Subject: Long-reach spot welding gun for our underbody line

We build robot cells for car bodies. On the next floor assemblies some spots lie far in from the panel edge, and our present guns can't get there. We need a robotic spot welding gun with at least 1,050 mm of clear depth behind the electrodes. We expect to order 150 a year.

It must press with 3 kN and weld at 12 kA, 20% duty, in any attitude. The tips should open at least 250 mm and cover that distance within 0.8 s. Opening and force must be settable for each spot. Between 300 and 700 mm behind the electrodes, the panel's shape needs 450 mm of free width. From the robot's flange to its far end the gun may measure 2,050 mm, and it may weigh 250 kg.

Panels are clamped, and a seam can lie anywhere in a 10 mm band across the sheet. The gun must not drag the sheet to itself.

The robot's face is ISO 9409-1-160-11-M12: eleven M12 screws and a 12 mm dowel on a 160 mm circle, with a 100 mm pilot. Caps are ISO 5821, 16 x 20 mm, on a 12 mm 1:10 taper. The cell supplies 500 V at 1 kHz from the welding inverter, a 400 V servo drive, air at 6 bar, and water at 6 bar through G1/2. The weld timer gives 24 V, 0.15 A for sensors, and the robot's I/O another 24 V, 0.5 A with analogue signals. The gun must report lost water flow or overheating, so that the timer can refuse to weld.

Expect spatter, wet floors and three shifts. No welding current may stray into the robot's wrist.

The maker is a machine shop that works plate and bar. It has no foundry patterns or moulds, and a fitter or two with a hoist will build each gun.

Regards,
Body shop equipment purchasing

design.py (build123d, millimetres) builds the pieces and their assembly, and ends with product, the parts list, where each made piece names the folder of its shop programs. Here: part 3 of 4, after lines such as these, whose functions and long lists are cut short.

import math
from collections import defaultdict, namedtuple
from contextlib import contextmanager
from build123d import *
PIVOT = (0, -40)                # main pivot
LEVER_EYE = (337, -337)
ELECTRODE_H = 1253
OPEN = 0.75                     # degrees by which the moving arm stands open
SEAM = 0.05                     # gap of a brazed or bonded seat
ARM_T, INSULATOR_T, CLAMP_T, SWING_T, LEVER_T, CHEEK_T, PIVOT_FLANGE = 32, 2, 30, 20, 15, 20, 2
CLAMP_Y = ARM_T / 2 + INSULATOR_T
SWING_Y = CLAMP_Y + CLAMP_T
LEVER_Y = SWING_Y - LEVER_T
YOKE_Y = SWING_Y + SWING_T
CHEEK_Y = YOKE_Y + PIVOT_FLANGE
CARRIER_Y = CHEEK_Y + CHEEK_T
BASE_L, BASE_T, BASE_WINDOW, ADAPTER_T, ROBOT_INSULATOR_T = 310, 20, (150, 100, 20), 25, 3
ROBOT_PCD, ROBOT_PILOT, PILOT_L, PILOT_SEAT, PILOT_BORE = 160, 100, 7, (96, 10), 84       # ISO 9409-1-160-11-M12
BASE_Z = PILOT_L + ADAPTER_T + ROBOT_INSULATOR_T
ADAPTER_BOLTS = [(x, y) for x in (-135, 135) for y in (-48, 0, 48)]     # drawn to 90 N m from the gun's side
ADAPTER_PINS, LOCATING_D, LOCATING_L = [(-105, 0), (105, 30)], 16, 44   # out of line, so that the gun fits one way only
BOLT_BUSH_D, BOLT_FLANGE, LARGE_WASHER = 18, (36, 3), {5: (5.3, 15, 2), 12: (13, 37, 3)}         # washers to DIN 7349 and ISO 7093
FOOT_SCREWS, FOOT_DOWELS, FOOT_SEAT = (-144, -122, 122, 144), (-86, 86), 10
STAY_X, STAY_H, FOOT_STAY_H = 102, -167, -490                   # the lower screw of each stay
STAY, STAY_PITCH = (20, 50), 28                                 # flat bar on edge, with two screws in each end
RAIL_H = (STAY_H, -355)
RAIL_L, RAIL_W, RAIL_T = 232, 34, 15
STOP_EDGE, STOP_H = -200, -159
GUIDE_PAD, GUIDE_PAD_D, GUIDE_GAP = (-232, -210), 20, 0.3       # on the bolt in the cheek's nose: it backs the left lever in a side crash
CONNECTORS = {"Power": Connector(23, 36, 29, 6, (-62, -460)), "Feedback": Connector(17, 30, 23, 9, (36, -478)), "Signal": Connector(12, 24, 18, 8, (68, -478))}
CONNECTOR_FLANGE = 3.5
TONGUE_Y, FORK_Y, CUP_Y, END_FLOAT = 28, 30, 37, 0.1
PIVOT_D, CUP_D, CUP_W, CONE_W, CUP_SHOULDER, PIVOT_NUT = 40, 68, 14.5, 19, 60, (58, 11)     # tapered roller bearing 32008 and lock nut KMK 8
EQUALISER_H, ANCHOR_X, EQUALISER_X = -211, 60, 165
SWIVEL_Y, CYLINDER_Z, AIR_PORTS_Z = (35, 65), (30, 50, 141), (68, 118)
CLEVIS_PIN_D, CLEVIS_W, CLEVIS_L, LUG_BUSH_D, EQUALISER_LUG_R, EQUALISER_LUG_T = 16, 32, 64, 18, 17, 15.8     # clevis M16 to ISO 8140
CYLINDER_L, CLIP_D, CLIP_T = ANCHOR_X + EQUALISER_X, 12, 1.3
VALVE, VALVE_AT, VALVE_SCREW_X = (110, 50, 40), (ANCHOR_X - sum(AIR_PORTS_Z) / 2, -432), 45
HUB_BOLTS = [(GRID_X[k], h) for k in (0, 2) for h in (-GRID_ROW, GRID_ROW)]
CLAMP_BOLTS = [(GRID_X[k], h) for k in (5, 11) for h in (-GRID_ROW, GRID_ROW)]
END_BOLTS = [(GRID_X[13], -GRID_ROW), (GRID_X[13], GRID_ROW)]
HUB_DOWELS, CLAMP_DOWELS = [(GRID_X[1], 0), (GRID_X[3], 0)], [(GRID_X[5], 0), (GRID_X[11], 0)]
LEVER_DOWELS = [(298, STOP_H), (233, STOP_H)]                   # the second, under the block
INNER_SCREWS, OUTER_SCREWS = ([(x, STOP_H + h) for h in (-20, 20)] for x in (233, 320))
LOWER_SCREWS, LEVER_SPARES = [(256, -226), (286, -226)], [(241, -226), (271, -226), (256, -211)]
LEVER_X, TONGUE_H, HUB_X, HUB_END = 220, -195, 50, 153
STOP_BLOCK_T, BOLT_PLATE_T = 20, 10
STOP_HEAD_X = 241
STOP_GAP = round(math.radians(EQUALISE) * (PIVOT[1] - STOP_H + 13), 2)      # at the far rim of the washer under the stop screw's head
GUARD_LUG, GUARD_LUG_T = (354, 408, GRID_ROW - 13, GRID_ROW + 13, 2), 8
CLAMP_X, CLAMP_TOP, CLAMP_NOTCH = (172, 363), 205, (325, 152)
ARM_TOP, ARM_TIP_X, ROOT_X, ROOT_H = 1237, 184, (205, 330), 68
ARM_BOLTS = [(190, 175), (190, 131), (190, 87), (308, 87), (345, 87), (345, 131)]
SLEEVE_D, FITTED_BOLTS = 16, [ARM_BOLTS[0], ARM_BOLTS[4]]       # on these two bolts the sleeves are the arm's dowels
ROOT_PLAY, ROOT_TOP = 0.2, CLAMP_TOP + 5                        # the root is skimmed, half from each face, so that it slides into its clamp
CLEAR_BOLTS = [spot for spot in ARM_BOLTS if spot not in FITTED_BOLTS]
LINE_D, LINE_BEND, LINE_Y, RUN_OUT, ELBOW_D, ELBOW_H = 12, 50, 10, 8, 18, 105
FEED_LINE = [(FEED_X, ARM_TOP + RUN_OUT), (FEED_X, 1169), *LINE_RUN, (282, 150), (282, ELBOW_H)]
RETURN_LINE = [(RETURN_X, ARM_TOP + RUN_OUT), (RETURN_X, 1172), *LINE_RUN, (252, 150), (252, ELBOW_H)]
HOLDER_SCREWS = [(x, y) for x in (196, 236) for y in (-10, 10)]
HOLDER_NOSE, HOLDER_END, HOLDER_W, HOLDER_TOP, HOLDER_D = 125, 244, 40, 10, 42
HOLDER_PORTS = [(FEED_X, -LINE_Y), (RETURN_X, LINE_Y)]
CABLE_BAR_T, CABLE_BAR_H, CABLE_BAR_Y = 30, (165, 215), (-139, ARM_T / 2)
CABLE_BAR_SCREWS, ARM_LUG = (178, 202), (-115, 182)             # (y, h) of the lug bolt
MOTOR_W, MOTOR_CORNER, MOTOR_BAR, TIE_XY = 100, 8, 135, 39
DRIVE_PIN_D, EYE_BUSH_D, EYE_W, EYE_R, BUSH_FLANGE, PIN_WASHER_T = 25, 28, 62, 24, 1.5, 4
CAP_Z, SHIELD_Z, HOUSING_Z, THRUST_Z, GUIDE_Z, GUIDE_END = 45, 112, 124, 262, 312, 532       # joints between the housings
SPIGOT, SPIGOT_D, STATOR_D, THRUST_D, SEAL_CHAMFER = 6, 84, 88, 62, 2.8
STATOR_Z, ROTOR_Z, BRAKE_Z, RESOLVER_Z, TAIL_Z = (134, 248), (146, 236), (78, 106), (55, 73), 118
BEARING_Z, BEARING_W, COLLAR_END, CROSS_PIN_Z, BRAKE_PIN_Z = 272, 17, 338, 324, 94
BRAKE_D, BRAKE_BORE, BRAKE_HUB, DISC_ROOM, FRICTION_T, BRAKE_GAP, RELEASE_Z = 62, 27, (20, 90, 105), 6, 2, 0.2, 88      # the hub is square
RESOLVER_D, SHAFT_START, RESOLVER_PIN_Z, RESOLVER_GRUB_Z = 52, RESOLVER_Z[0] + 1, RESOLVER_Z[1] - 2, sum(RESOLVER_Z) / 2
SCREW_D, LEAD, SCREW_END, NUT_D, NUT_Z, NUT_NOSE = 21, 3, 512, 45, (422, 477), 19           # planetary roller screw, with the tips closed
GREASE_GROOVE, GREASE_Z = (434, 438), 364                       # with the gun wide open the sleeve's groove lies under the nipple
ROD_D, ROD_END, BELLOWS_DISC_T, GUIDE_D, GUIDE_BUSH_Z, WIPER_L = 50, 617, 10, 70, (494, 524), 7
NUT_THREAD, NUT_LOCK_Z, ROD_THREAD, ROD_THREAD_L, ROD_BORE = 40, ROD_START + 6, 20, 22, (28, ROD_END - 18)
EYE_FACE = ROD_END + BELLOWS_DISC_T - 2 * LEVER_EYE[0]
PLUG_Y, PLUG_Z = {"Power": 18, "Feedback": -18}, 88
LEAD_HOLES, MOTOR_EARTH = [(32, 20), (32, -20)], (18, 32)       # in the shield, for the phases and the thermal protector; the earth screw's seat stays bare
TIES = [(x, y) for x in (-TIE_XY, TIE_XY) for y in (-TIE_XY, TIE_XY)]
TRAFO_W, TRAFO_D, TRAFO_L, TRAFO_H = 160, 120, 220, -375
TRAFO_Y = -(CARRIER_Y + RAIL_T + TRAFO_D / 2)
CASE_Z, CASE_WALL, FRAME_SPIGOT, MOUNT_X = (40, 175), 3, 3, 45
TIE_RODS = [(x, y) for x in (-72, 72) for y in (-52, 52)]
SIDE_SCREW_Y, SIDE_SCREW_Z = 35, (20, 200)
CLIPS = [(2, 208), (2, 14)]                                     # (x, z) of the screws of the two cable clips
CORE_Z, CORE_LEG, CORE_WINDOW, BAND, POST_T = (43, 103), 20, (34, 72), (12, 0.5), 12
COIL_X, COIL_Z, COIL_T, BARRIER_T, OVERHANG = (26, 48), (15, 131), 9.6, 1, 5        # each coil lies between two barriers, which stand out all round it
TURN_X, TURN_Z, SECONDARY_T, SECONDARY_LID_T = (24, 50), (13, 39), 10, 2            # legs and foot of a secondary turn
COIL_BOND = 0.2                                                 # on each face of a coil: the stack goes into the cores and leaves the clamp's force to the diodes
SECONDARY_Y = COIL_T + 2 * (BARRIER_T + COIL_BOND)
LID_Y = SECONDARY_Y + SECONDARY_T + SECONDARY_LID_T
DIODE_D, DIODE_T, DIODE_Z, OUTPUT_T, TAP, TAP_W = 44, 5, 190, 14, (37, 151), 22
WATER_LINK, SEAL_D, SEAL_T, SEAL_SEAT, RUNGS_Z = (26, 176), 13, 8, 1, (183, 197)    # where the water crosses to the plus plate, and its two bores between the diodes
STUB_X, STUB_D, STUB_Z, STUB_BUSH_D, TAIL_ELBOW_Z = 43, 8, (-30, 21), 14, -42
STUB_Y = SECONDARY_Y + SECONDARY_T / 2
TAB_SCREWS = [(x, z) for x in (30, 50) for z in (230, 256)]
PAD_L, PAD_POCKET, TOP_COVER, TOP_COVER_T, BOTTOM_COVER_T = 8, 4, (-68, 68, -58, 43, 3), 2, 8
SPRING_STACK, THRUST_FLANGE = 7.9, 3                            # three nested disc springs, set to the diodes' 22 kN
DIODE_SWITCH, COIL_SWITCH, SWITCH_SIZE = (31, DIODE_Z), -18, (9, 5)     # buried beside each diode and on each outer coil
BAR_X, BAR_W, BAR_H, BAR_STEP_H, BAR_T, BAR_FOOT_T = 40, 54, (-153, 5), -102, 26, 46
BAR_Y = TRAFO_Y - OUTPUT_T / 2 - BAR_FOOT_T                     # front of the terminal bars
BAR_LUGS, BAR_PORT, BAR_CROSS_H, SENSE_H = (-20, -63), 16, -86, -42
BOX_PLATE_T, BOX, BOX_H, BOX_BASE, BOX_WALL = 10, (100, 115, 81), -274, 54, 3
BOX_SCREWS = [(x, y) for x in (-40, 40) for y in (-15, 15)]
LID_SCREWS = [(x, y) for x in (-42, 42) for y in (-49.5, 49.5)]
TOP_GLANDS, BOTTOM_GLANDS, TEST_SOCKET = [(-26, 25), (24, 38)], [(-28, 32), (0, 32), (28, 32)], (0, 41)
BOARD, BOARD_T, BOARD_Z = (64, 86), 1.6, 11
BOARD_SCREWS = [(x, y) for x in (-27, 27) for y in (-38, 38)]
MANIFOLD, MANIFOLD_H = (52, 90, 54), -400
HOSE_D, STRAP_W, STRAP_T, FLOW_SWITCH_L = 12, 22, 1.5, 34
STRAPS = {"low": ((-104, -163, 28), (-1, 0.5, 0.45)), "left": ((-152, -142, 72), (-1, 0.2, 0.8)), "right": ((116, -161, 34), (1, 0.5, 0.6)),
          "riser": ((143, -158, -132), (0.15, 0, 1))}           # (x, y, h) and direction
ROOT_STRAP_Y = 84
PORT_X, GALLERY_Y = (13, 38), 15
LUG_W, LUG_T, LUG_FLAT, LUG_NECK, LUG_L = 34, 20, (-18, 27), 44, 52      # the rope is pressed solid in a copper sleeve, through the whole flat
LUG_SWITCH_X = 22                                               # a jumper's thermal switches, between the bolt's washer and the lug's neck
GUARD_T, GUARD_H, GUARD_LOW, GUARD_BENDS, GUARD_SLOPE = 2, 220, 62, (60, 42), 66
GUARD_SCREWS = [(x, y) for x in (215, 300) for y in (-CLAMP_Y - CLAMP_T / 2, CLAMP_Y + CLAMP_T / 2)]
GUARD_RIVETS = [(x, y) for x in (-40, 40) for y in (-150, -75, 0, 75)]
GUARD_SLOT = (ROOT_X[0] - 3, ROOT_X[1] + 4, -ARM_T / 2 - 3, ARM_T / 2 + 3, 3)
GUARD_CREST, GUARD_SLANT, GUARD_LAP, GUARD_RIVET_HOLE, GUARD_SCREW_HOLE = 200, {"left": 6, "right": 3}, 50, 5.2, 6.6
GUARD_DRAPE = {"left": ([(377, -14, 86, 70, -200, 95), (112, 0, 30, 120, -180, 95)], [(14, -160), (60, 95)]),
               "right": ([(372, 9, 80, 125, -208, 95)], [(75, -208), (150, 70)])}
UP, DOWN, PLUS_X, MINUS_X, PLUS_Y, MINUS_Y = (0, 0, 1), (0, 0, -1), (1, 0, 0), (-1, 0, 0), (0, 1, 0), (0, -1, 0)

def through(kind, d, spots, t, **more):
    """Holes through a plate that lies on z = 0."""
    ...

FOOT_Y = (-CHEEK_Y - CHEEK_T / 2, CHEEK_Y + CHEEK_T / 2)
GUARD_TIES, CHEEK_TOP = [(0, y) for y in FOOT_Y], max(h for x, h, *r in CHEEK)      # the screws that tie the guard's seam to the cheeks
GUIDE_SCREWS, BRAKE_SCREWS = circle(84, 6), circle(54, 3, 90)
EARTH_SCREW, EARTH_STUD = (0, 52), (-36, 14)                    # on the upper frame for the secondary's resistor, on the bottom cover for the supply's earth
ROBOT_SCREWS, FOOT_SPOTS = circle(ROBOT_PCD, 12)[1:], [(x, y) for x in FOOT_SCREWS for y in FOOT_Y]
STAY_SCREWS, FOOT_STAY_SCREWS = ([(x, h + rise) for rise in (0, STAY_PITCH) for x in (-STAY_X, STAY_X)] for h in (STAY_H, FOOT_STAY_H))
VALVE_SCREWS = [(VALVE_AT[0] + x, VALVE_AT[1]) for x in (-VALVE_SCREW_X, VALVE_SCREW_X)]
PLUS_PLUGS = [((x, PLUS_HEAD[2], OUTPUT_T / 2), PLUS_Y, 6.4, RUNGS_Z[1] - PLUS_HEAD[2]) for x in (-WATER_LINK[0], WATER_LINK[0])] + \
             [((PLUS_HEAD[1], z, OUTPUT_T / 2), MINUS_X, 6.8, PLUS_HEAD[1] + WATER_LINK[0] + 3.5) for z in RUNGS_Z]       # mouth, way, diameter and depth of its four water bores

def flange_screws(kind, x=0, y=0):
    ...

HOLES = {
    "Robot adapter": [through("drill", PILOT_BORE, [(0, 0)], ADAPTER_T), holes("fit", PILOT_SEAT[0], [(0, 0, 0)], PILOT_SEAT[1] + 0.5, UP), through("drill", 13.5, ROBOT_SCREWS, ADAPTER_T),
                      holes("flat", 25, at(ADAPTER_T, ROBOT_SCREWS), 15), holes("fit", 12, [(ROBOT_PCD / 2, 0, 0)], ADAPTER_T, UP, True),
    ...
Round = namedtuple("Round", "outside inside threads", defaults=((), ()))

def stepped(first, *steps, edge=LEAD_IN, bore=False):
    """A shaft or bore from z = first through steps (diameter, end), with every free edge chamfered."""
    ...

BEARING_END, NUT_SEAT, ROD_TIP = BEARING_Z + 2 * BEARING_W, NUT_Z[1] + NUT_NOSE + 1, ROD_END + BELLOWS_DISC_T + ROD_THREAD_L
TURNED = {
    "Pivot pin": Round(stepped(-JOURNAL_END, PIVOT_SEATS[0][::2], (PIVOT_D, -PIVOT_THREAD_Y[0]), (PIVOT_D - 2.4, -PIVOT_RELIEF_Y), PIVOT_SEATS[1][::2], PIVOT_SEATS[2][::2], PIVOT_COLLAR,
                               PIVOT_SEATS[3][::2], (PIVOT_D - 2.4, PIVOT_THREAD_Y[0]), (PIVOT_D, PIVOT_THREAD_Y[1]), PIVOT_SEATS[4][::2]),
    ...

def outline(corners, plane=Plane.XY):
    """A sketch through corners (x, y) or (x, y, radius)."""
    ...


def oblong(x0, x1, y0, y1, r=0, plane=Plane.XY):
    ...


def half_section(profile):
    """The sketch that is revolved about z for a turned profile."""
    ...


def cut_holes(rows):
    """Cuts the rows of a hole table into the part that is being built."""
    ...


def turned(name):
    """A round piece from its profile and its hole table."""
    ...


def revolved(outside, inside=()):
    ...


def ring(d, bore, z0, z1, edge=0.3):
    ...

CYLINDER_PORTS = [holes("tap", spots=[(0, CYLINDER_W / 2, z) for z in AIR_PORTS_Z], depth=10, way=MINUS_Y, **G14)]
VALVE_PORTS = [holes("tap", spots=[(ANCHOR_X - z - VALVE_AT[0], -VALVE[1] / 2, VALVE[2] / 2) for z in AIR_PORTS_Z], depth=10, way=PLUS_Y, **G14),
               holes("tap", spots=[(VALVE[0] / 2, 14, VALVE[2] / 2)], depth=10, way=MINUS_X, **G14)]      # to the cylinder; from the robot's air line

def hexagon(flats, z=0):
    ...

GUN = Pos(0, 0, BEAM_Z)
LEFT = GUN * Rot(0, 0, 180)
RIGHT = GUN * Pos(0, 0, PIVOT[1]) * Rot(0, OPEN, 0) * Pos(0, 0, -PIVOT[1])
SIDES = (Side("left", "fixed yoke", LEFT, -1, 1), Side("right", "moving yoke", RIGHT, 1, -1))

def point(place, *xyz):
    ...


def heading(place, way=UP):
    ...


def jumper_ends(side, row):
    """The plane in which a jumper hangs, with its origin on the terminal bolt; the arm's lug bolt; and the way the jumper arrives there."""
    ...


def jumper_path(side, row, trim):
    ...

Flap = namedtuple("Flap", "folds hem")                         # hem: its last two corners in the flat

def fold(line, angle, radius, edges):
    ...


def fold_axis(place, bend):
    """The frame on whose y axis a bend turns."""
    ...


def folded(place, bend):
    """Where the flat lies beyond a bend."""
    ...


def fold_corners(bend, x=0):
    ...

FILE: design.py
def guard_flat(side):
    """A guard sheet in the flat: its flaps inward and outward from the clamp, and the holes in its seam, those for rivets first."""
    moving, f = side.out > 0, side.front
    slope = math.radians(GUARD_SLOPE)
    drop = GUARD_H - GUARD_LOW - moving * (GUARD_T + GUARD_LAP * math.radians(OPEN))       # the right sheet lies on the left one
    run = (drop - (sum(GUARD_BENDS) + GUARD_T) * (1 - math.cos(slope))) / math.sin(slope)
    crest = fold(Pos(GUARD_CREST, 0) * Rot(0, 0, 180 - f * GUARD_SLANT[side.name]), -GUARD_SLOPE, GUARD_BENDS[0], (-f * 210, f * 90))
    valley = fold(crest.line * Pos(crest.length + run, 0), GUARD_SLOPE - moving * OPEN, GUARD_BENDS[1], (-f * 185, f * 100))
    lap = (side.frame * Pos(0, 0, GUARD_H) * folded(folded(Location(), crest), valley)).inverse() * GUN * Pos(0, 0, GUARD_LOW)      # where the gun's (x, y) lies in the flat
    drapes, line = [], Pos(0, 0)
    for distance, slant, angle, radius, front, rear in GUARD_DRAPE[side.name][0]:
        drapes.append(fold(line * Pos(distance, 0) * Rot(0, 0, -f * slant), -angle, radius, (-f * front, -f * rear)))
        line = drapes[-1].line * Pos(drapes[-1].length, 0)
    hem = sorted(((x, -f * y) for x, y in GUARD_DRAPE[side.name][1]), key=lambda p: p[1])
    inward = Flap([crest, valley], [point(lap, -side.out * GUARD_LAP, y) for y in (-205, 95)[::f]])
    return (inward, Flap(drapes, [point(line, *p) for p in hem])), [tuple(point(lap, *spot))[:2] for spot in GUARD_RIVETS + GUARD_TIES]


def guard_sheet(side):
    """Soft sheet, cut flat and draped: the part on the clamp lies on z = 0."""
    flaps, seam = guard_flat(side)
    panel = lambda points, place: outline([(p.X, p.Y) for p in points], Plane(place))
    with BuildPart() as part:
        extrude(panel([corner for flap in flaps for corner in fold_corners(flap.folds[0])], Location()), GUARD_T)
        for flap in flaps:
            place = Location()
            for bend, after in zip(flap.folds, [*flap.folds[1:], None]):
                hinge = fold_axis(place, bend)
                revolve(oblong(*bend.edges, 0, GUARD_T, plane=Plane(place * bend.line * Plane.YZ.location)), Axis(hinge.position, heading(hinge, (0, -bend.angle, 0))), abs(bend.angle))
                place = folded(place, bend)
                extrude(panel(fold_corners(bend, bend.length)[::-1] + (fold_corners(after) if after else flap.hem), place), GUARD_T, dir=heading(place))
            if flap is flaps[0]:
                for d, spots in ((GUARD_RIVET_HOLE, seam[:len(GUARD_RIVETS)]), (GUARD_SCREW_HOLE, seam[len(GUARD_RIVETS):])):
                    with Locations(*[place * Pos(*spot) for spot in spots]):
                        Cylinder(d / 2, 3 * GUARD_T, mode=Mode.SUBTRACT)
        extrude(oblong(*GUARD_SLOT), GUARD_T, mode=Mode.SUBTRACT)
        cut_holes([through("drill", GUARD_SCREW_HOLE, GUARD_SCREWS, GUARD_T)])
    return part.part


def make_left_guard():
    return guard_sheet(SIDES[0])


def make_right_guard():
    return guard_sheet(SIDES[1])


def make_guard_post():
    return turned("Guard post")


def make_seam_post():
    """Ties the guard's seam to a cheek, so that it can't fall into the throat"""
    return turned("Seam post")


# ---------------------------------------------------------------- standard parts
HEAD = {3: (5.5, 2.5), 4: (7, 3), 5: (8.5, 4), 6: (10, 5), 8: (13, 6), 10: (16, 8), 12: (18, 10)}      # ISO 4762: head, key
NUT = {6: (10, 5.2), 10: (16, 8.4), 12: (18, 10.8)}                                                   # ISO 4032: flats, height
WASHER = {6: (6.4, 12, 1.6), 8: (8.4, 16, 1.6), 10: (10.5, 20, 2), 12: (13, 24, 2.5), 24: (25, 44, 4)}       # ISO 7089
HARD_WASHER = {12: (13, 24, 3)}                                                                        # it bridges the mouth of a sleeve's hole


def make_cap_screw(m, length):
    d, key = HEAD[m]
    with BuildPart() as part:
        revolve(half_section(Round([(m - 1, -length), (m, 0.5 - length), (m, 0), (d, 0), (d, 0.9 * m), (d - 0.2 * m, m)])), Axis.Z)
        extrude(hexagon(key, m), -0.55 * m, mode=Mode.SUBTRACT)
    return part.part


def make_set_screw(m, length):
    with BuildPart() as part:
        revolve(half_section(Round([(m - 1.2, -length), (m, 0.6 - length), (m, 0)])), Axis.Z)
        extrude(hexagon(m / 2), -0.45 * length, mode=Mode.SUBTRACT)
    return part.part


def hexagon_head(flats, height):
    with BuildPart() as part:
        extrude(hexagon(flats), height)
        revolve(half_section(Round(stepped(0, (1.16 * flats, height), edge=0.08 * flats))), Axis.Z, mode=Mode.INTERSECT)
    return part.part


def make_hex_bolt(m, length):
    with BuildPart() as part:
        add(hexagon_head(NUT[m][0], 0.625 * m))
        revolve(half_section(Round([(m - 1.2, -length), (m, 0.6 - length), (m, 0)])), Axis.Z)
    return part.part


def make_nut(m, height=None, collar=0):
    flats, height = NUT[m][0], height or NUT[m][1]
    with BuildPart() as part:
        add(hexagon_head(flats, height))
        if collar:
            revolve(half_section(Round([(flats - 1, height), (flats - 1, height + collar - 1), (flats - 3.2, height + collar)])), Axis.Z)
        Cylinder(m / 2, 4 * height, mode=Mode.SUBTRACT)
    return part.part


def make_washer(m, series=WASHER):
    bore, d, t = series[m]
    return ring(d, bore, 0, t, 0)


def make_rivet(d, grip):
    return revolved([(3, -grip - 3), (7, -grip - 1.8), (8.7, -grip), (d, -grip), (d, 0), (8.7, 0), (7, 1.8), (3, 3)])


def make_o_ring(bore, cord):
    with BuildPart() as part:
        Torus((bore + cord) / 2, cord / 2)
    return part.part


# ---------------------------------------------------------------- where each copy goes, in the order of assembly
TRAFO = GUN * Pos(0, TRAFO_Y, TRAFO_H)
BOX_PLACE = TRAFO * Pos(-TRAFO_W / 2 - BOX_PLATE_T, 0, BOX_H - TRAFO_H) * Rot(0, -90, 0)
MANIFOLD_PLACE = GUN * Pos(TRAFO_W / 2, TRAFO_Y, MANIFOLD_H)
REAR_PIN, ROD_PIN = (point(side.frame, LEVER_EYE[0], 0, LEVER_EYE[1]) for side in SIDES)
DRIVE = Plane(REAR_PIN, x_dir=Vector(PLUS_Y).cross(ROD_PIN - REAR_PIN), z_dir=ROD_PIN - REAR_PIN).location


def retraction(angle):
    """How far the rod is drawn in when the arm stands open by an angle."""
    arm = Vector(LEVER_EYE[0], 0, LEVER_EYE[1] - PIVOT[1])
    return 2 * LEVER_EYE[0] - (arm.rotate(Axis.Y, angle) - Vector(-arm.X, 0, arm.Z)).length


def equaliser_reach(angle):
    """From the anchor pin to the clevis, when the fixed arm has gone toward the work by an angle."""
    return Vector(-EQUALISER_X, 0, EQUALISER_H - PIVOT[1]).rotate(Axis.Y, angle) - Vector(ANCHOR_X, 0, EQUALISER_H - PIVOT[1])


ROD = DRIVE * Pos(0, 0, -retraction(OPEN))
places, bodies, joins, stack = defaultdict(list), defaultdict(list, carrier=[]), [], [[]]


def layer(frame, y, t):
    """The place of a plate that fills y to y + t of a frame."""
    return frame * Pos(0, y + t, 0) * Rot(90, 0, 0)


def facing(frame, spot, way, x=None):
    """A place at a spot of a frame, with its z along way."""
    return frame * (Plane(spot, z_dir=way, x_dir=x) if x else Plane(spot, z_dir=way)).location


def pinned(frame, spots, sign, y):
    """Places at (x, h) on the face y from the middle plane, on the side sign, looking out."""
    return [facing(frame, (x, sign * y, h), (0, sign, 0)) for x, h in spots]


def add_copies(name, body, spots):
    copies = [f"{name}-{len(places[name]) + k + 1}" for k in range(len(spots))]
    places[name] += spots
    bodies[body] += copies
    return copies


def put(name, body, spots, way=UP, travel=60, onto=None, how="press", **more):
    """One step: copies of a piece come from way, in their own axes, and are joined onto another copy if one is named."""
    spots = spots if isinstance(spots, list) else [spots]
    copies = add_copies(name, body, spots)
    stack[-1].append({"put": copies, **(more or {"from": heading(spots[0], way), "travel": travel})})
    joins.extend([copy, onto, how] for copy in copies if onto)
    return copies[0]


def screws(size, body, spots, washer=None, kind="Screw"):
    """Screws of a size such as (10, 40) in their places, each on its washer if it has one."""
    lift = WASHER[size[0]][2] if washer else 0
    if washer:
        put(f"Washer M{size[0]}", body, spots, travel=15)
    return put(f"{kind} M{size[0]}x{size[1]}", body, [spot * Pos(0, 0, lift) for spot in spots], travel=size[1] + 10)


def nuts(name, m, body, spots):
    put(f"Washer M{m}", body, spots, travel=25)
    put(name, body, [spot * Pos(0, 0, WASHER[m][2]) for spot in spots], travel=25)


def bearing(name, place, way, travel, shaft="Rotor shaft-1", owners=("screw", "motor")):
    """Both rings in one step, the inner one pressed on its shaft. Gives the outer one."""
    inner, outer = (add_copies(f"{name} {part}", body, [place])[0] for part, body in zip(("inner", "outer"), owners))
    stack[-1].append({"put": [inner, outer], "from": heading(place, way), "travel": travel})
    joins.append([inner, shaft, "press"])
    return outer


@contextmanager
def group(name, way, travel):
    """Steps that are done aside; the group then goes in as one."""
    stack.append([])
    yield
    steps = stack.pop()
    stack[-1] += [{"group": name, "steps": steps}, {"put": ["@" + name], "from": way, "travel": travel}]


def line_end(side, corners, s):
    """The place of the elbow and stem at the root of a cooling line."""
    return facing(side.frame, (corners[-1][0], s * LINE_Y, ELBOW_H), (0, side.front, 0), (-side.front, 0, 0))


def build_arm(side):
    frame, body, f = side.frame, side.body, side.front
    arm = put("Arm", body, layer(frame, -ARM_T / 2, ARM_T))
    lines = []
    for name, corners, s in (("Feed line", FEED_LINE, -1), ("Return line", RETURN_LINE, 1)):
        with group(f"{side.name} {name.lower()}", heading(frame, (0, s, 0)), 90):
            lines.append(put(name, body, layer(frame, s * LINE_Y, 0)))
            put("Line elbow", body, line_end(side, corners, s), MINUS_Y, 30, lines[-1])
        joins.append([lines[-1], arm, "press"])
    tip = frame * Pos(0, 0, ELECTRODE_H) * Rot(0, 90, 0)
    with group(f"{side.name} electrode", heading(frame), 40):
        holder = put("Electrode holder", body, tip)
        for (z, y), line in zip(HOLDER_PORTS, lines):
            put("Plug M6x6", body, facing(tip, (0, math.copysign(HOLDER_W / 2, y), z), (0, y, 0)), travel=15)
            put("Line barb", body, facing(tip, (ELECTRODE_H - ARM_TOP, y, z), PLUS_X), travel=15, onto=line)
        put("Plug M8x6", body, tip * Pos(0, 0, HOLDER_END), travel=15)
        put("Water tube", body, tip, DOWN, 110, holder, "glue")
        shank = put("Shank", body, tip, DOWN, 150, holder)
        put("Electrode cap", body, tip, DOWN, 20, shank)
    screws((6, 40), body, [frame * Pos(x, y, ELECTRODE_H + HOLDER_TOP) for x, y in HOLDER_SCREWS], True)
    put("Cable bar", body, facing(frame, (ROOT_X[1] + (1 + f) * CABLE_BAR_T / 2, 0, 0), (-f, 0, 0), (0, -f, 0)), (0, 0, -f), 90)
    screws((10, 50), body, [facing(frame, (ROOT_X[1] + CABLE_BAR_T, 0, h), PLUS_X) for h in CABLE_BAR_SCREWS], True)

def fit_arm(side):
    """The arm slides into its clamp from above, and comes out the same way once its stems, bolts and dowel sleeves are drawn."""
    frame, body, f = side.frame, side.body, side.front
    with group(f"{side.name} arm", heading(frame), 160):
        build_arm(side)
        put("Bolt sleeve", body, pinned(frame, CLEAR_BOLTS, f, ROOT_PLAY / 2 - CLAMP_Y))
        for s in (-1, 1):
            put("Arm insulator", body, layer(frame, min(s * ARM_T / 2, s * CLAMP_Y) - s * ROOT_PLAY / 2, INSULATOR_T), (0, 0, -s), 30)
    put("Dowel sleeve", body, pinned(frame, FITTED_BOLTS, f, 0.2 - SWING_Y), travel=110)
    for name, s, travel in (("Screw M12x120", f, 130), ("Lock nut M12", -f, 25)):
        put("Hard washer M12", body, pinned(frame, ARM_BOLTS, s, SWING_Y), travel=25)
        put(name, body, pinned(frame, ARM_BOLTS, s, SWING_Y + HARD_WASHER[12][2]), travel=travel)
    put("Line stem", body, [line_end(side, FEED_LINE, -1), line_end(side, RETURN_LINE, 1)], travel=70)


def build_pivot():
    """A unit without play, built on the bench. The nuts are drawn up to a drag of 3 N m, and locked."""
    tongue = put("Fixed hub", "fixed yoke", layer(LEFT, 0, 0))
    fork = put("Moving hub", "moving yoke", layer(RIGHT, 0, 0), PLUS_X, 110)
    pin = put("Pivot pin", "fixed yoke", pinned(GUN, [PIVOT], 1, 0), travel=160, onto=tongue)
    for s in (-1, 1):
        seat = pinned(GUN, [PIVOT], s, CUP_Y)[0]
        joins.append([bearing("Pivot bearing", seat, UP, 60, pin, ("fixed yoke", "moving yoke")), fork, "press"])
        put("Pivot nut", "fixed yoke", seat * Pos(0, 0, CONE_W), travel=40)


def build_yoke(side):
    frame, body, f = side.frame, side.body, side.front

    def lay(name, s, y, t, way=f):
        return put(name, body, layer(frame, min(s * y, s * (y + t)), t), (0, 0, -way), 160)

    def dowels(s, swing):
        put("Dowel 10x30", body, pinned(frame, HUB_DOWELS + CLAMP_DOWELS, s, YOKE_Y - 30) + pinned(frame, LEVER_DOWELS, s, LEVER_Y), onto=swing, how="glue")

    swing = lay("Swing plate", -f, SWING_Y, SWING_T, -f)
    lay("Clamp plate", -f, CLAMP_Y, CLAMP_T)
    lay("Lever plate", -f, LEVER_Y, LEVER_T)
    dowels(-f, swing)
    put("Clamp spacer", body, pinned(frame, CLAMP_BOLTS, f, -CLAMP_Y), travel=90)
    put("End spacer", body, pinned(frame, END_BOLTS, f, -SWING_Y), travel=120)
    lay("Clamp plate", f, CLAMP_Y, CLAMP_T)
    spacer = put("Equaliser spacer" if side.out < 0 else "Lever spacer", body, layer(frame, 0, 0), (0, 0, -f), 120)
    if side.out < 0:
        put("Lug bush", body, pinned(frame, [(EQUALISER_X, EQUALISER_H)], -f, 0), travel=30, onto=spacer)
    lay("Lever plate", f, LEVER_Y, LEVER_T)
    dowels(f, lay("Swing plate", f, SWING_Y, SWING_T))
    bolts = HUB_BOLTS + CLAMP_BOLTS + END_BOLTS[:1]
    screws((10, 160), body, pinned(frame, bolts + END_BOLTS[1:], -f, YOKE_Y))
    lay("Guard lug", f, YOKE_Y, GUARD_LUG_T)
    nuts("Lock nut M10", 10, body, pinned(frame, bolts, f, YOKE_Y) + pinned(frame, END_BOLTS[1:], f, YOKE_Y + GUARD_LUG_T))
    for s in (-1, 1):
        screws((10, 60), body, pinned(frame, OUTER_SCREWS, s, YOKE_Y), True)
        screws((8, 35), body, pinned(frame, LOWER_SCREWS, s, SWING_Y), True)


def build_equaliser():
    parts = [add_copies(name, body, [EQUALISER])[0] for name, body in (("Equaliser cylinder", "cylinder"), ("Equaliser rod", "piston"))]
    stack[-1].append({"put": parts, "from": DOWN, "travel": 260})
    head = facing(EQUALISER, (0, CLEVIS_W / 2, CYLINDER_L), PLUS_Y, PLUS_X)
    pin = put("Clevis pin", "piston", head, travel=50)
    put("Clevis clip", "piston", head * Pos(0, 0, -CLEVIS_W - 0.3 - CLIP_T), MINUS_X, 30, pin, "snap")
    put("Anchor pin", "carrier", facing(EQUALISER, (0, 0, 0), PLUS_Y), travel=180)
    for s in (-1, 1):
        put("Washer M24", "carrier", facing(EQUALISER, (0, s * (SWIVEL_Y[1] + 0.5), 0), (0, s, 0)), travel=30)


def stay_places(h):
    """The left and the right stay, whose lower screws lie at h."""
    return [layer(GUN * Pos(x, 0, h + STAY_PITCH / 2), -CHEEK_Y, 2 * CHEEK_Y) for x in (-STAY_X, STAY_X)]


def build_carrier():
    """The cheeks close on the scissor from both sides; nothing is under spring load."""
    for s, name in ((1, "rear cheek"), (-1, "front cheek")):
        with group(name, (0, s, 0), 190):
            cheek = put("Cheek", "carrier", layer(GUN, min(s * CHEEK_Y, s * CARRIER_Y), CHEEK_T))
            put("Pivot bush", "carrier", pinned(GUN, [PIVOT], -s, -CHEEK_Y), travel=25, onto=cheek)
            put("Guide pad", "carrier", pinned(GUN, [GUIDE_PAD], -s, -CHEEK_Y), travel=20)
            screws((10, 35), "carrier", pinned(GUN, [GUIDE_PAD], s, CARRIER_Y), True, "Bolt")
            if s > 0:
                put("Stay", "carrier", stay_places(STAY_H))
                screws((10, 40), "carrier", pinned(GUN, STAY_SCREWS, 1, CARRIER_Y))
    screws((10, 40), "carrier", pinned(GUN, STAY_SCREWS[2:], -1, CARRIER_Y))      # the lower two come with the transformer's rail
    for y in FOOT_Y:
        with group(f"stop screw at {y:g}", MINUS_X, 40):
            t = WASHER[10][2]
            head = -STOP_HEAD_X - STOP_GAP - t
            put("Stop screw", "carrier", facing(GUN, (head, y, STOP_H), MINUS_X))
            for x in (head, -LEVER_X):
                put("Stop washer", "carrier", facing(GUN, (x, y, STOP_H), PLUS_X), travel=75)      # not drawn tight: the jam nut locks the screw
            put("Stop nut", "carrier", facing(GUN, (t - LEVER_X, y, STOP_H), PLUS_X, UP), travel=60)
            put("Jam nut", "carrier", facing(GUN, (STOP_EDGE, y, STOP_H), MINUS_X, UP), DOWN, 40)
    put("Hose elbow", "cylinder", AIR_ELBOWS, travel=40)
    with group("valve", PLUS_Y, 40):
        put("Equaliser valve", "carrier", VALVE_PLACE)
        for row in VALVE_PORTS:
            put("Hose nipple", "carrier", [facing(VALVE_PLACE, spot, -Vector(row.way)) for spot in row.spots], travel=15)
    screws((6, 55), "carrier", pinned(GUN, VALVE_SCREWS, 1, CARRIER_Y + VALVE[2]))


def build_foot():
    """On the line the adapter goes on the robot first, with the robot's eleven screws and their washers; the gun is then set on its two pins."""
    put("Stay", "carrier", stay_places(FOOT_STAY_H), MINUS_Y)
    for s in (-1, 1):
        screws((10, 40), "carrier", pinned(GUN, FOOT_STAY_SCREWS, s, CARRIER_Y))
    with group("base", DOWN, 30):
        base = put("Base plate", "carrier", Pos(0, 0, BASE_Z))
        put("Dowel 10x30", "carrier", [Pos(x, y, BASE_Z + 2) for x in FOOT_DOWELS for y in FOOT_Y], onto=base, how="glue")
        flanges = [Pos(x, y, BASE_Z + BASE_T + BOLT_FLANGE[1]) for x, y in ADAPTER_BOLTS]
        put("Insulating bush", "carrier", [facing(flange, (0, 0, 0), DOWN) for flange in flanges], DOWN, 35)
    screws((8, 30), "carrier", [facing(Pos(), (x, y, BASE_Z + FOOT_SEAT), DOWN) for x, y in FOOT_SPOTS], True)
    with group("adapter", DOWN, 40):
        adapter = put("Robot adapter", "carrier", Pos(0, 0, PILOT_L))
        put("Centring ring", "carrier", Pos(), DOWN, 20, adapter)
        put("Dowel 12x20", "carrier", Pos(ROBOT_PCD / 2, 0, 0), DOWN, 20, adapter)
        put("Locating pin", "carrier", [Pos(x, y, BASE_Z + BASE_T - 1 - LOCATING_L) for x, y in ADAPTER_PINS], onto=adapter, how="glue")
        put("Robot insulator", "carrier", Pos(0, 0, PILOT_L + ADAPTER_T), travel=30)
    for end, s in ((flanges[:3], -1), (flanges[3:], 1)):        # in from the open ends, between the cheeks
        put("Large washer M12", "carrier", end, path=[[0, 0, 10], [100 * s, 0, 0]])
        put("Bolt M12x50", "carrier", [flange * Pos(0, 0, LARGE_WASHER[12][2]) for flange in end], path=[[0, 0, 55], [100 * s, 0, 0]])
    for kind, place in BASE_CONNECTORS.items():
        flanged(f"{kind} connector", kind, "carrier", place)


def flanged(name, kind, body, place):
    copy = put(name, body, place, travel=20)
    screws((3, 8), body, [place * Pos(x, y, CONNECTOR_FLANGE) for x, y in flange_screws(kind)])
    return copy


def lever_blocks(side):
    name, t, length = ("Stop block", STOP_BLOCK_T, 80) if side.out < 0 else ("Bolt plate", BOLT_PLATE_T, 70)
    for s in (-1, 1):
        put(name, side.body, layer(side.frame, min(s * YOKE_Y, s * (YOKE_Y + t)), t), (0, 0, -s), 40)
        screws((10, length), side.body, pinned(side.frame, INNER_SCREWS, s, YOKE_Y + t), True)


def eye_bushes(frame, body, eye):
    for s in (-1, 1):
        put("Eye bush", body, facing(frame, (0, s * EYE_W / 2, 0), (0, s, 0)), travel=30, onto=eye)


def build_actuator():
    along, back = heading(DRIVE), heading(DRIVE, DOWN)
    seal = SEAL_CHAMFER / (2 + math.sqrt(2))                    # an O-ring's middle lies so far from the joint
    on = lambda z: DRIVE * Pos(0, 0, z)
    shaft = put("Rotor shaft", "screw", DRIVE)
    for k in (1, 0):
        bearing("Thrust bearing", on(BEARING_Z + k * BEARING_W), DOWN, 270)
    put("Bearing nut", "screw", on(BEARING_Z - 9), DOWN, 230)
    put("Rotor", "screw", DRIVE, DOWN, 200, shaft)
    put("Thrust housing", "motor", DRIVE, DOWN, 280)
    put("Bearing shim", "motor", on(BEARING_END), travel=40)
    put("Roller screw", "screw", DRIVE, travel=40)
    put("Cross pin", "screw", facing(DRIVE, (-16, 0, CROSS_PIN_Z), PLUS_X), onto=shaft)
    with group("rod", along, 110):
        nut = put("Roller nut", "rod", ROD)
        put("Buffer", "rod", ROD * Pos(0, 0, NUT_Z[0] - 8), DOWN, 10, nut, "glue")
        put("Nut sleeve", "rod", ROD, travel=80)
        put("Push rod", "rod", ROD, travel=30)
        put("Grub M5x5", "rod", facing(ROD, (NUT_THREAD / 2 + 5, 0, NUT_LOCK_Z), PLUS_X), travel=10)
    with group("guide", along, 350):
        tube = put("Guide tube", "motor", DRIVE)
        put("Guide bush", "motor", DRIVE, onto=tube)
        put("Wiper", "motor", DRIVE, onto=tube)
        put("Grease nipple", "motor", facing(DRIVE, (0, GUIDE_D / 2, GREASE_Z), PLUS_Y), travel=15)
        put("O-ring 62", "motor", on(GUIDE_Z - seal), DOWN, 20)
    screws((6, 25), "motor", [DRIVE * Pos(x, y, GUIDE_Z + 12) for x, y in GUIDE_SCREWS])
    put("O-ring 84", "motor", on(THRUST_Z - seal), DOWN, 220)
    with group("stator housing", back, 220):
        housing = put("Motor housing", "motor", DRIVE)
        put("Stator", "motor", DRIVE, DOWN, 140, housing, "glue")
    screws((6, 60), "motor", [DRIVE * Pos(x, y, GUIDE_Z - 7) for x, y in TIES])
    bearing("Tail bearing", on(TAIL_Z), DOWN, 90)
    with group("shield", back, 90):
        put("Bearing shield", "motor", DRIVE)
        put("O-ring 88", "motor", on(HOUSING_Z + seal), travel=20)
        put("O-ring 84", "motor", on(SHIELD_Z - seal), DOWN, 20)
    screws((4, 8), "motor", [facing(DRIVE, (*MOTOR_EARTH, SHIELD_Z - SPIGOT), DOWN)])
    put("Friction plate", "motor", on(BRAKE_Z[1] - FRICTION_T), DOWN, 70)
    put("Brake hub", "screw", DRIVE, DOWN, 70)
    put("Dowel 4x20", "screw", facing(DRIVE, (-BRAKE_HUB[0] / 2, 0, BRAKE_PIN_Z), PLUS_X), travel=30, onto=shaft)
    put("Brake disc", "screw", DRIVE, DOWN, 70)
    put("Brake", "motor", DRIVE, DOWN, 70)
    screws((4, 35), "motor", [facing(DRIVE, (x, y, BRAKE_Z[0]), DOWN) for x, y in BRAKE_SCREWS])
    put("Dowel 3x16", "screw", facing(DRIVE, (-8, 0, RESOLVER_PIN_Z), PLUS_X), travel=25, onto=shaft)
    put("Resolver rotor", "screw", DRIVE, DOWN, 30)
    tail = facing(DRIVE, (0, 0, RESOLVER_Z[0]), DOWN)
    put("Large washer M5", "screw", tail, travel=15)
    screws((5, 10), "screw", [tail * Pos(0, 0, LARGE_WASHER[5][2])])
    with group("end cap", back, 75):
        cap = put("End cap", "motor", DRIVE)
        put("Resolver stator", "motor", DRIVE, travel=70)
        put("Grub M6x12", "motor", facing(DRIVE, (0, (RESOLVER_D - SEAM) / 2 + 12, RESOLVER_GRUB_Z), PLUS_Y), travel=30)
        put("Release screw", "motor", facing(DRIVE, (0, MOTOR_W / 2, RELEASE_Z), PLUS_Y), travel=15)      # two turns in free the brake, and the gun opens by hand
        eye_bushes(DRIVE, "motor", cap)
    screws((6, 90), "motor", [facing(DRIVE, (x, y, CAP_Z + 7), DOWN) for x, y in TIES])
    for kind, socket in MOTOR_SOCKETS.items():
        copy = flanged(f"{kind} socket", kind, "motor", socket)
        put(f"{kind} plug", "motor", facing(socket, (30, 0, 30), PLUS_X), travel=20, onto=copy)
    bellows = put("Bellows", "rod", DRIVE, in_place="threaded")
    disc = put("Bellows disc", "rod", ROD * Pos(0, 0, ROD_END), travel=40)
    put("Band clamp", "rod", ROD * Pos(0, 0, ROD_END + 2), onto=bellows, how="clamp", in_place="opened")
    joins.extend([[bellows, tube, "press"], [bellows, disc, "press"]])      # the cuffs are pulled over their seats
    with group("rod eye", along, 35):
        eye = facing(ROD, (0, 0, 2 * LEVER_EYE[0]), PLUS_Y, UP)
        eye_bushes(ROD * Pos(0, 0, 2 * LEVER_EYE[0]), "rod", put("Rod eye", "rod", eye))
    put("Grub M6x12", "rod", facing(eye, (EYE_FACE + ROD_THREAD_L / 2, ROD_THREAD / 2 + 12, 0), PLUS_Y), travel=20)


def build_transformer():
    halves = (TRAFO, TRAFO * Rot(0, 0, 180))
    core_x = CORE_LEG + CORE_WINDOW[0] / 2
    clamp_y = LID_Y + BARRIER_T + PAD_L - PAD_POCKET + SPRING_STACK + THRUST_FLANGE

    def taped_coil(half, y, onto):
        """A coil between its two barriers, from y outward."""
        inner = put("Barrier", "carrier", layer(half, -y - BARRIER_T, BARRIER_T), onto=onto, how="glue")
        coil = put("Primary coil", "carrier", layer(half, -y - BARRIER_T - COIL_BOND - COIL_T, COIL_T), onto=inner, how="glue")
        return inner, coil, put("Barrier", "carrier", layer(half, -y - SECONDARY_Y, BARRIER_T), onto=coil, how="glue")

    put("Lower frame", "carrier", TRAFO)
    with group("winding", UP, 120):
        output, middle = layer(TRAFO, -OUTPUT_T / 2, OUTPUT_T), None
        minus = put("Minus plate", "carrier", output)
        with group("plus plate", MINUS_Y, 40):
            plus = put("Plus plate", "carrier", output)
            for spot, way, *bore in PLUS_PLUGS:
                put("Plug M8x6", "carrier", facing(output, spot, -Vector(way)), travel=15)
            put("Dowel 3x16", "carrier", pinned(TRAFO, [(0, DIODE_Z)], -1, -8), travel=25, onto=plus)
        for k, half in enumerate(halves):                       # from the middle outward
            middle, coil, sheet = taped_coil(half, 0, middle)
            put("Tap spacer", "carrier", pinned(half, [(-TAP[0], TAP[1])], -1, OUTPUT_T / 2))
            put("Diode", "carrier", pinned(half, [(0, DIODE_Z)], -1, OUTPUT_T / 2), travel=10)
            put("Water seal", "carrier", pinned(half, [(-WATER_LINK[0], WATER_LINK[1])], -1, (OUTPUT_T + DIODE_T - SEAL_T) / 2), travel=15)
            with group(f"secondary {k + 1}", heading(half, MINUS_Y), 60):
                turn = put("Secondary turn", "carrier", layer(half, -SECONDARY_Y - SECONDARY_T, SECONDARY_T))
                lid = put("Secondary lid", "carrier", layer(half, -LID_Y, SECONDARY_LID_T), onto=turn, how="braze")
                put("Water stub", "carrier", half * Pos(-STUB_X, -STUB_Y, 0), DOWN, 20, turn, "braze")
            joins.append([turn, sheet, "glue"])
            screws((8, 30), "carrier", pinned(half, [(-TAP[0], TAP[1])], -1, LID_Y), True)      # drawn to 20 N m: the brazed copper is soft
            inner, coil, sheet = taped_coil(half, LID_Y, lid)
            put("Thermostat", "carrier", pinned(half, [DIODE_SWITCH], -1, LID_Y), travel=15, onto=lid, how="glue")
            put("Coil thermostat", "carrier", half * Pos(COIL_SWITCH, -LID_Y - SECONDARY_Y / 2, COIL_Z[1]), travel=15, onto=coil, how="glue")
            stack_at = facing(half, (0, -LID_Y, DIODE_Z), MINUS_Y)
            put("Pad insulator", "carrier", stack_at, onto=lid, how="glue")
            put("Pressure pad", "carrier", stack_at * Pos(0, 0, BARRIER_T))
            put("Disc springs", "carrier", stack_at * Pos(0, 0, BARRIER_T + PAD_L - PAD_POCKET), travel=20)
            put("Thrust piece", "carrier", facing(half, (0, -clamp_y, DIODE_Z), PLUS_Y), DOWN, 20)
            for x in (-core_x, core_x):
                core = put("Cut core", "carrier", half * Pos(x, 0, 0), MINUS_Y, 70, sheet, "glue")
        put("Core band", "carrier", TRAFO, onto=core, how="tie", in_place="tied")
        put("Current coil", "carrier", TRAFO * Pos(-BAR_X, 0, TRAFO_L - 7), travel=70, onto=minus, how="glue")
    for k, half in enumerate(halves):
        put("Core post", "carrier", facing(half, (2 * core_x - POST_T, 0, 0), PLUS_X, PLUS_Y), UP, 30, f"Cut core-{2 + 2 * k}", "glue")
    put("Case", "carrier", TRAFO * Pos(0, 0, CASE_Z[0]), travel=250)
    upper = put("Upper frame", "carrier", TRAFO, travel=110)
    put("Tie rod", "carrier", [facing(TRAFO, (x, y, -17), DOWN) for x, y in TIE_RODS], travel=210)
    with group("bottom cover", DOWN, 50):
        cover = put("Bottom cover", "carrier", TRAFO * Pos(0, 0, -BOTTOM_COVER_T))
        screws((6, 8), "carrier", [TRAFO * Pos(*EARTH_STUD)], True)
    put("Lock nut M6", "carrier", [facing(TRAFO, (x, y, -BOTTOM_COVER_T), DOWN) for x, y in TIE_RODS], travel=20)
    for k, half in enumerate(halves):
        put("Pressure screw", "carrier", facing(half, (0, -clamp_y - 20, DIODE_Z), MINUS_Y), travel=30)
        put("Stub bush", "carrier", half * Pos(-STUB_X, -STUB_Y, -BOTTOM_COVER_T - 3), DOWN, 40, cover, "glue")
        put("Hose tail", "carrier", HOSE_TAILS[k], DOWN, 15, f"Water stub-{k + 1}", "crimp")
    socket = facing(TRAFO, (0, 0, -BOTTOM_COVER_T), DOWN, PLUS_X)
    put("Primary socket", "carrier", socket)
    screws((4, 10), "carrier", [socket * Pos(0, y, 4) for y in (-44, 44)])
    put("Potting", "carrier", TRAFO, onto=upper, how="glue", in_place="poured")
    put("Top cover", "carrier", TRAFO * Pos(0, 0, TRAFO_L), onto=upper, how="glue")
    put("Earth resistor", "carrier", TRAFO * Pos(*EARTH_SCREW, TRAFO_L), travel=15)
    for x in (-BAR_X, BAR_X):
        bar = layer(GUN * Pos(x, 0, 0), BAR_Y, 0)
        with group(f"bar at {x}", MINUS_Y, 60):
            put("Terminal bar", "carrier", bar)
            put("Plug M8x6", "carrier", facing(bar, (BAR_W / 2, BAR_CROSS_H, -BAR_T / 2), PLUS_X), travel=15)
            screws((5, 8), "carrier", [facing(bar, (0, SENSE_H, -BAR_T), DOWN)])
            put("Hose elbow", "carrier", [BAR_ELBOWS[x + port] for port in (-BAR_PORT, BAR_PORT)], travel=15)
        screws((8, 60), "carrier", [bar * Pos(u - BAR_X, z + TRAFO_H) for u, z in TAB_SCREWS], True)
    clips = [layer(TRAFO * Pos(x, 0, z), -TRAFO_D / 2, 0) for x, z in CLIPS]
    put("Cable clip", "carrier", clips, travel=15)
    screws((4, 12), "carrier", [clip * Pos(0, 0, 1.5) for clip in clips])
    put("Rail", "carrier", [layer(GUN * Pos(0, 0, h), -CARRIER_Y - RAIL_T, RAIL_T) for h in RAIL_H], DOWN, 30)
    screws((10, 30), "carrier", pinned(GUN, [(x, h) for x in (-MOUNT_X, MOUNT_X) for h in RAIL_H], 1, -CARRIER_Y), True)


def build_services():
    plate_at = TRAFO * Pos(-TRAFO_W / 2, 0, 0) * Rot(0, -90, 0)
    put("Box plate", "carrier", plate_at, MINUS_Y, 140)
    screws((6, 20), "carrier", [plate_at * Pos(z, y, BOX_PLATE_T) for z in SIDE_SCREW_Z for y in (-SIDE_SCREW_Y, SIDE_SCREW_Y)])
    put("Box base", "carrier", BOX_PLACE, MINUS_Y, 140)
    put("Sealing washer", "carrier", [BOX_PLACE * Pos(x, y, BOX_WALL) for x, y in BOX_SCREWS])
    screws((4, 12), "carrier", [BOX_PLACE * Pos(x, y, BOX_WALL + 0.8) for x, y in BOX_SCREWS])
    put("Sensor board", "carrier", BOX_PLACE * Pos(0, 0, BOARD_Z))
    screws((3, 8), "carrier", [BOX_PLACE * Pos(x, y, BOARD_Z + BOARD_T) for x, y in BOARD_SCREWS])
    for row in (GLANDS[:2], GLANDS[2:]):
        put("Gland", "carrier", row, travel=12)
        put("Gland nut", "carrier", [gland * Pos(0, 0, -BOX_WALL - 3) for gland in row], DOWN, 8)
    socket = put("Test socket", "carrier", TEST_PLACE, travel=12)
    put("Socket cap", "carrier", TEST_PLACE, travel=12, onto=socket)
    put("Box lid", "carrier", BOX_PLACE, travel=20)
    screws((4, 30), "carrier", [BOX_PLACE * Pos(x, y, BOX[2] - 7) for x, y in LID_SCREWS])
    with group("manifold", PLUS_X, 60):
        put("Manifold", "carrier", MANIFOLD_PLACE)
        for switch in FLOW_SWITCHES:
            put("Flow switch", "carrier", switch, travel=15)
        put("Hose nipple", "carrier", list(TOP_PORTS.values()), travel=15)
        for elbow in BOTTOM_ELBOWS:
            put("Hose elbow", "carrier", elbow, travel=15)
        put("Supply nipple", "carrier", [facing(MANIFOLD_PLACE, (MANIFOLD[0], y, MANIFOLD[2] / 2), PLUS_X, UP) for y in (-GALLERY_Y, GALLERY_Y)], travel=15)
    screws((6, 65), "carrier", [facing(TRAFO, (TRAFO_W / 2 + MANIFOLD[0], y, SIDE_SCREW_Z[0]), PLUS_X) for y in (-SIDE_SCREW_Y, SIDE_SCREW_Y)])


def build_jumpers(side):
    for row, name in enumerate(("inner", "outer")):
        plane, end, way = jumper_ends(side, row)
        outward = heading(side.frame, (2 * row - 1, 0, 0))
        terminal = facing(GUN, (side.out * BAR_X, BAR_Y, BAR_LUGS[row]), MINUS_Y, (side.out, 0, 0))
        with group(f"{side.name} {name} jumper", MINUS_Y, 120):
            jacket = put(f"Jacket {side.name} {name}", side.body, plane.location)
            lug = put("Lug", "carrier", terminal, MINUS_X, 20, jacket)
            put("Jumper thermostat", "carrier", terminal * Pos(LUG_SWITCH_X, 0, LUG_T), travel=15, onto=lug, how="glue")
            arm_end, front = Plane(end - outward * LUG_T / 2, x_dir=-way, z_dir=outward).location, side.out * (1 - 2 * row)      # front: the sign of this lug's own y toward the front
            lug = put("Lug", side.body, arm_end, MINUS_X, 20, jacket)
            put("Jumper thermostat", side.body, facing(arm_end, (LUG_SWITCH_X, front * LUG_W / 2, LUG_T / 2), (0, front, 0)), travel=15, onto=lug, how="glue")
            for edge, body in zip(jumper_path(side, row, LUG_NECK + 1).order_edges()[::2], ("carrier", side.body, side.body)):      # one tie on each straight
                put("Lead tie", body, facing(plane.location, edge @ 0.5, edge % 0.5, (0, 0, side.out)), onto=jacket, how="tie", in_place="tied")
        screws((12, 45), "carrier", [terminal * Pos(0, 0, LUG_T)], True, "Bolt")
    y, h = -side.front * ARM_LUG[0], ARM_LUG[1]
    screws((12, 90), side.body, [facing(side.frame, (ROOT_X[1] - LUG_T, y, h), MINUS_X)], True, "Bolt")
    nuts("Nut M12", 12, side.body, [facing(side.frame, (ROOT_X[1] + CABLE_BAR_T + LUG_T, y, h), PLUS_X)])


def build_gun():
    """The 10 mm dowels are bonded into one of their two H7 holes. Screws are grade 10.9 and their nuts class 10. The small m6 pins get retaining compound too,
    screws without a lock nut threadlocker, and water threads sealant, none of which is listed"""
    build_pivot()
    for side in SIDES:
        build_yoke(side)
    build_equaliser()
    build_carrier()
    for side in SIDES:
        lever_blocks(side)
    with group("actuator", DOWN, 300):
        build_actuator()
    for side in SIDES:
        put("Drive pin", side.body, pinned(side.frame, [LEVER_EYE], side.front, -SWING_Y), travel=110)
        for s in (-1, 1):
            put("Pin washer", side.body, pinned(side.frame, [LEVER_EYE], s, SWING_Y), travel=15)
            screws((8, 20), side.body, pinned(side.frame, [LEVER_EYE], s, SWING_Y + PIN_WASHER_T))
    build_foot()
    with group("transformer", MINUS_Y, 60):
        build_transformer()
    for length, h in zip((55, 35), RAIL_H):
        screws((10, length), "carrier", pinned(GUN, [(-STAY_X, h), (STAY_X, h)], -1, CARRIER_Y + RAIL_T))
    build_services()
    for side in SIDES:
        fit_arm(side)
        build_jumpers(side)
    put("Seam post", "carrier", [GUN * Pos(x, y, CHEEK_TOP) for x, y in GUARD_TIES], travel=20)
    for side in SIDES:
        put("Guard post", side.body, [side.frame * Pos(x, y, CLAMP_TOP) for x, y in GUARD_SCREWS], travel=20)
        put(f"{side.name.capitalize()} guard", side.body, side.frame * Pos(0, 0, GUARD_H), in_place="threaded")      # its slot is pulled over electrode and arm
        screws((6, 30), side.body, [side.frame * Pos(x, y, GUARD_H + GUARD_T) for x, y in GUARD_SCREWS], True)
    for name, body in (("low", "carrier"), ("left", "fixed yoke"), ("right", "carrier")):
        put("Hose strap", body, STRAP_PLACES[name], in_place="tied")
    put("Root strap", "fixed yoke", facing(LEFT, ((FEED_LINE[-1][0] + RETURN_LINE[-1][0]) / 2, ROOT_STRAP_Y, ELBOW_H), PLUS_Y, PLUS_X), in_place="tied")
    put("Riser strap", "carrier", STRAP_PLACES["riser"], in_place="tied")
    put("Rivet", "carrier", [GUN * Pos(x, y, GUARD_LOW + 2 * GUARD_T) for x, y in GUARD_RIVETS], travel=20, onto="Right guard-1", how="stake")
    screws((6, 55), "carrier", [GUN * Pos(x, y, GUARD_LOW + 2 * GUARD_T) for x, y in GUARD_TIES], True)


EQUALISER = facing(GUN, (ANCHOR_X, 0, EQUALISER_H), MINUS_X, UP)
AIR_ELBOWS = [facing(EQUALISER, spot, PLUS_Y, MINUS_X) for spot in CYLINDER_PORTS[0].spots]
VALVE_PLACE = facing(GUN, (VALVE_AT[0], CARRIER_Y, VALVE_AT[1]), PLUS_Y, PLUS_X)
MOTOR_SOCKETS = {kind: facing(DRIVE, (MOTOR_W / 2, y, PLUG_Z), PLUS_X, UP) for kind, y in PLUG_Y.items()}
BASE_CONNECTORS = {kind: facing(GUN, (size.at[0], -CARRIER_Y, size.at[1]), MINUS_Y, way) for (kind, size), way in zip(CONNECTORS.items(), (DOWN, UP, UP))}
GLANDS = [facing(BOX_PLACE, (s * BOX[0] / 2, y, z), (s, 0, 0), UP) for s, spots in ((1, TOP_GLANDS), (-1, BOTTOM_GLANDS)) for y, z in spots]
TEST_PLACE = facing(BOX_PLACE, (BOX[0] / 2, *TEST_SOCKET), PLUS_X, PLUS_Y)
BAR_ELBOWS = {x: GUN * Pos(x, BAR_Y + BAR_T / 2, BAR_H[1]) * Rot(0, 0, turn) for x, turn in zip((-BAR_X - BAR_PORT, -BAR_X + BAR_PORT, BAR_X - BAR_PORT, BAR_X + BAR_PORT), (140, 60, 55, 35))}
# the front gallery feeds and the rear one returns; each of the three branches has a flow switch in its return
FLOW_SWITCHES = [*(MANIFOLD_PLACE * Pos(x, GALLERY_Y, MANIFOLD[2]) for x in PORT_X), facing(MANIFOLD_PLACE, (PORT_X[1], GALLERY_Y, 0), DOWN, MINUS_Y)]
TOP_PORTS = {(k, s): MANIFOLD_PLACE * Pos(x, s * GALLERY_Y, MANIFOLD[2] + FLOW_SWITCH_L * (s > 0)) for k, x in enumerate(PORT_X) for s in (-1, 1)}
BOTTOM_ELBOWS = [facing(MANIFOLD_PLACE, (PORT_X[0], -GALLERY_Y, 0), DOWN, MINUS_Y), FLOW_SWITCHES[2] * Pos(0, 0, FLOW_SWITCH_L)]
HOSE_TAILS = [TRAFO * Pos(s * STUB_X, s * STUB_Y, TAIL_ELBOW_Z) * Rot(0, 0, 180) for s in (-1, 1)]
STRAP_PLACES = {name: facing(GUN, spot, way, Vector(PLUS_Y).project_to_plane(Plane((0, 0, 0), z_dir=way))) for name, (spot, way) in STRAPS.items()}


# ---------------------------------------------------------------- pieces
ALLOY, HARD_ALLOY, LAMINATE = "aluminium 6061-T6", "aluminium 7075-T6", "phenolic laminate"

MADE = [
    (ALLOY, "aluminium", ["Stay", "Rail", "Clamp spacer", "End spacer", "Lever spacer", "Equaliser spacer", "Bolt plate", "Guard lug", "Box plate", "Lower frame", "Bottom cover", "Centring ring"]),
    (HARD_ALLOY, "aluminium", ["Robot adapter", "Base plate", "Cheek", "Fixed hub", "Moving hub", "Swing plate", "Clamp plate", "Lever plate", "Stop block", "Rod eye", "Upper frame"]),
    (ALLOY, "black paint", ["End cap", "Bearing shield", "Motor housing", "Thrust housing", "Bellows disc"]),
    (ALLOY, "black anodised aluminium", ["Guide tube"]),
    (ALLOY, "#f2c40f paint", ["Case"]),
    ("copper CuCr1Zr", "copper", ["Arm"]),
    ("copper", "copper", ["Cable bar", "Terminal bar", "Secondary turn", "Secondary lid", "Minus plate", "Plus plate", "Tap spacer", "Water stub", "Water tube"]),
    ("copper CuCr1Zr", "#4a3a33 paint", ["Electrode holder", "Shank"]),
    ("steel C45", "steel", ["Drive pin", "Anchor pin"]),
    ("alloy steel 42CrMo4", "steel", ["Pivot pin", "Rotor shaft", "Pressure pad", "Thrust piece"]),
    ("phosphor bronze", "bronze", ["Nut sleeve", "Guide pad"]),
    ("steel C45", "chrome", ["Push rod"]),
    ("stainless steel 303", "stainless steel", ["Pin washer"]),
    ("brass C360", "brass", ["Manifold"]),
    (LAMINATE, "#6b5a3a plastic", ["Arm insulator", "Bolt sleeve", "Dowel sleeve", "Pad insulator", "Core post", "Stub bush", "Robot insulator", "Locating pin"]),
    ("G10 laminate", "#6b5a3a plastic", ["Barrier", "Insulating bush"]),
    (LAMINATE, "black plastic", ["Top cover"]),
    ("acetal (POM)", "white plastic", ["Guard post", "Seam post"]),
    ("rubber NBR", "black rubber", ["Buffer"]),
    ("rubber EPDM", "black rubber", ["Water seal"]),
    ("silicone", "clear", ["Left guard", "Right guard"]),
    ("FR4", "green plastic", ["Sensor board"]),
]


def thread(male, d, pitch, start, end):
    return {"male": male, "d": d, "pitch": pitch, "from": list(start), "to": list(end)}


def tapped(rows):
    return [thread(False, row.d, row.pitch, spot, Vector(spot) + Vector(row.way) * row.depth) for row in rows if row.kind == "tap" for spot in row.spots]


def stud(d, pitch, length):
    return [thread(True, d, pitch, (0, 0, 0), (0, 0, -length))]


def made(name, material, finish):
    threads = tapped(HOLES.get(name, [])) + [thread(t.male, t.d, t.pitch, (0, 0, t.start), (0, 0, t.end)) for t in TURNED.get(name, Round(())).threads]
    return {"folder": name.lower().replace(" ", "_"), "material": material, "finish": finish, **({"threads": threads} if threads else {})}


def bought(name, material, finish, grams, **more):
    return {"bought": name, "material": material, "finish": finish, "grams": grams, **more}
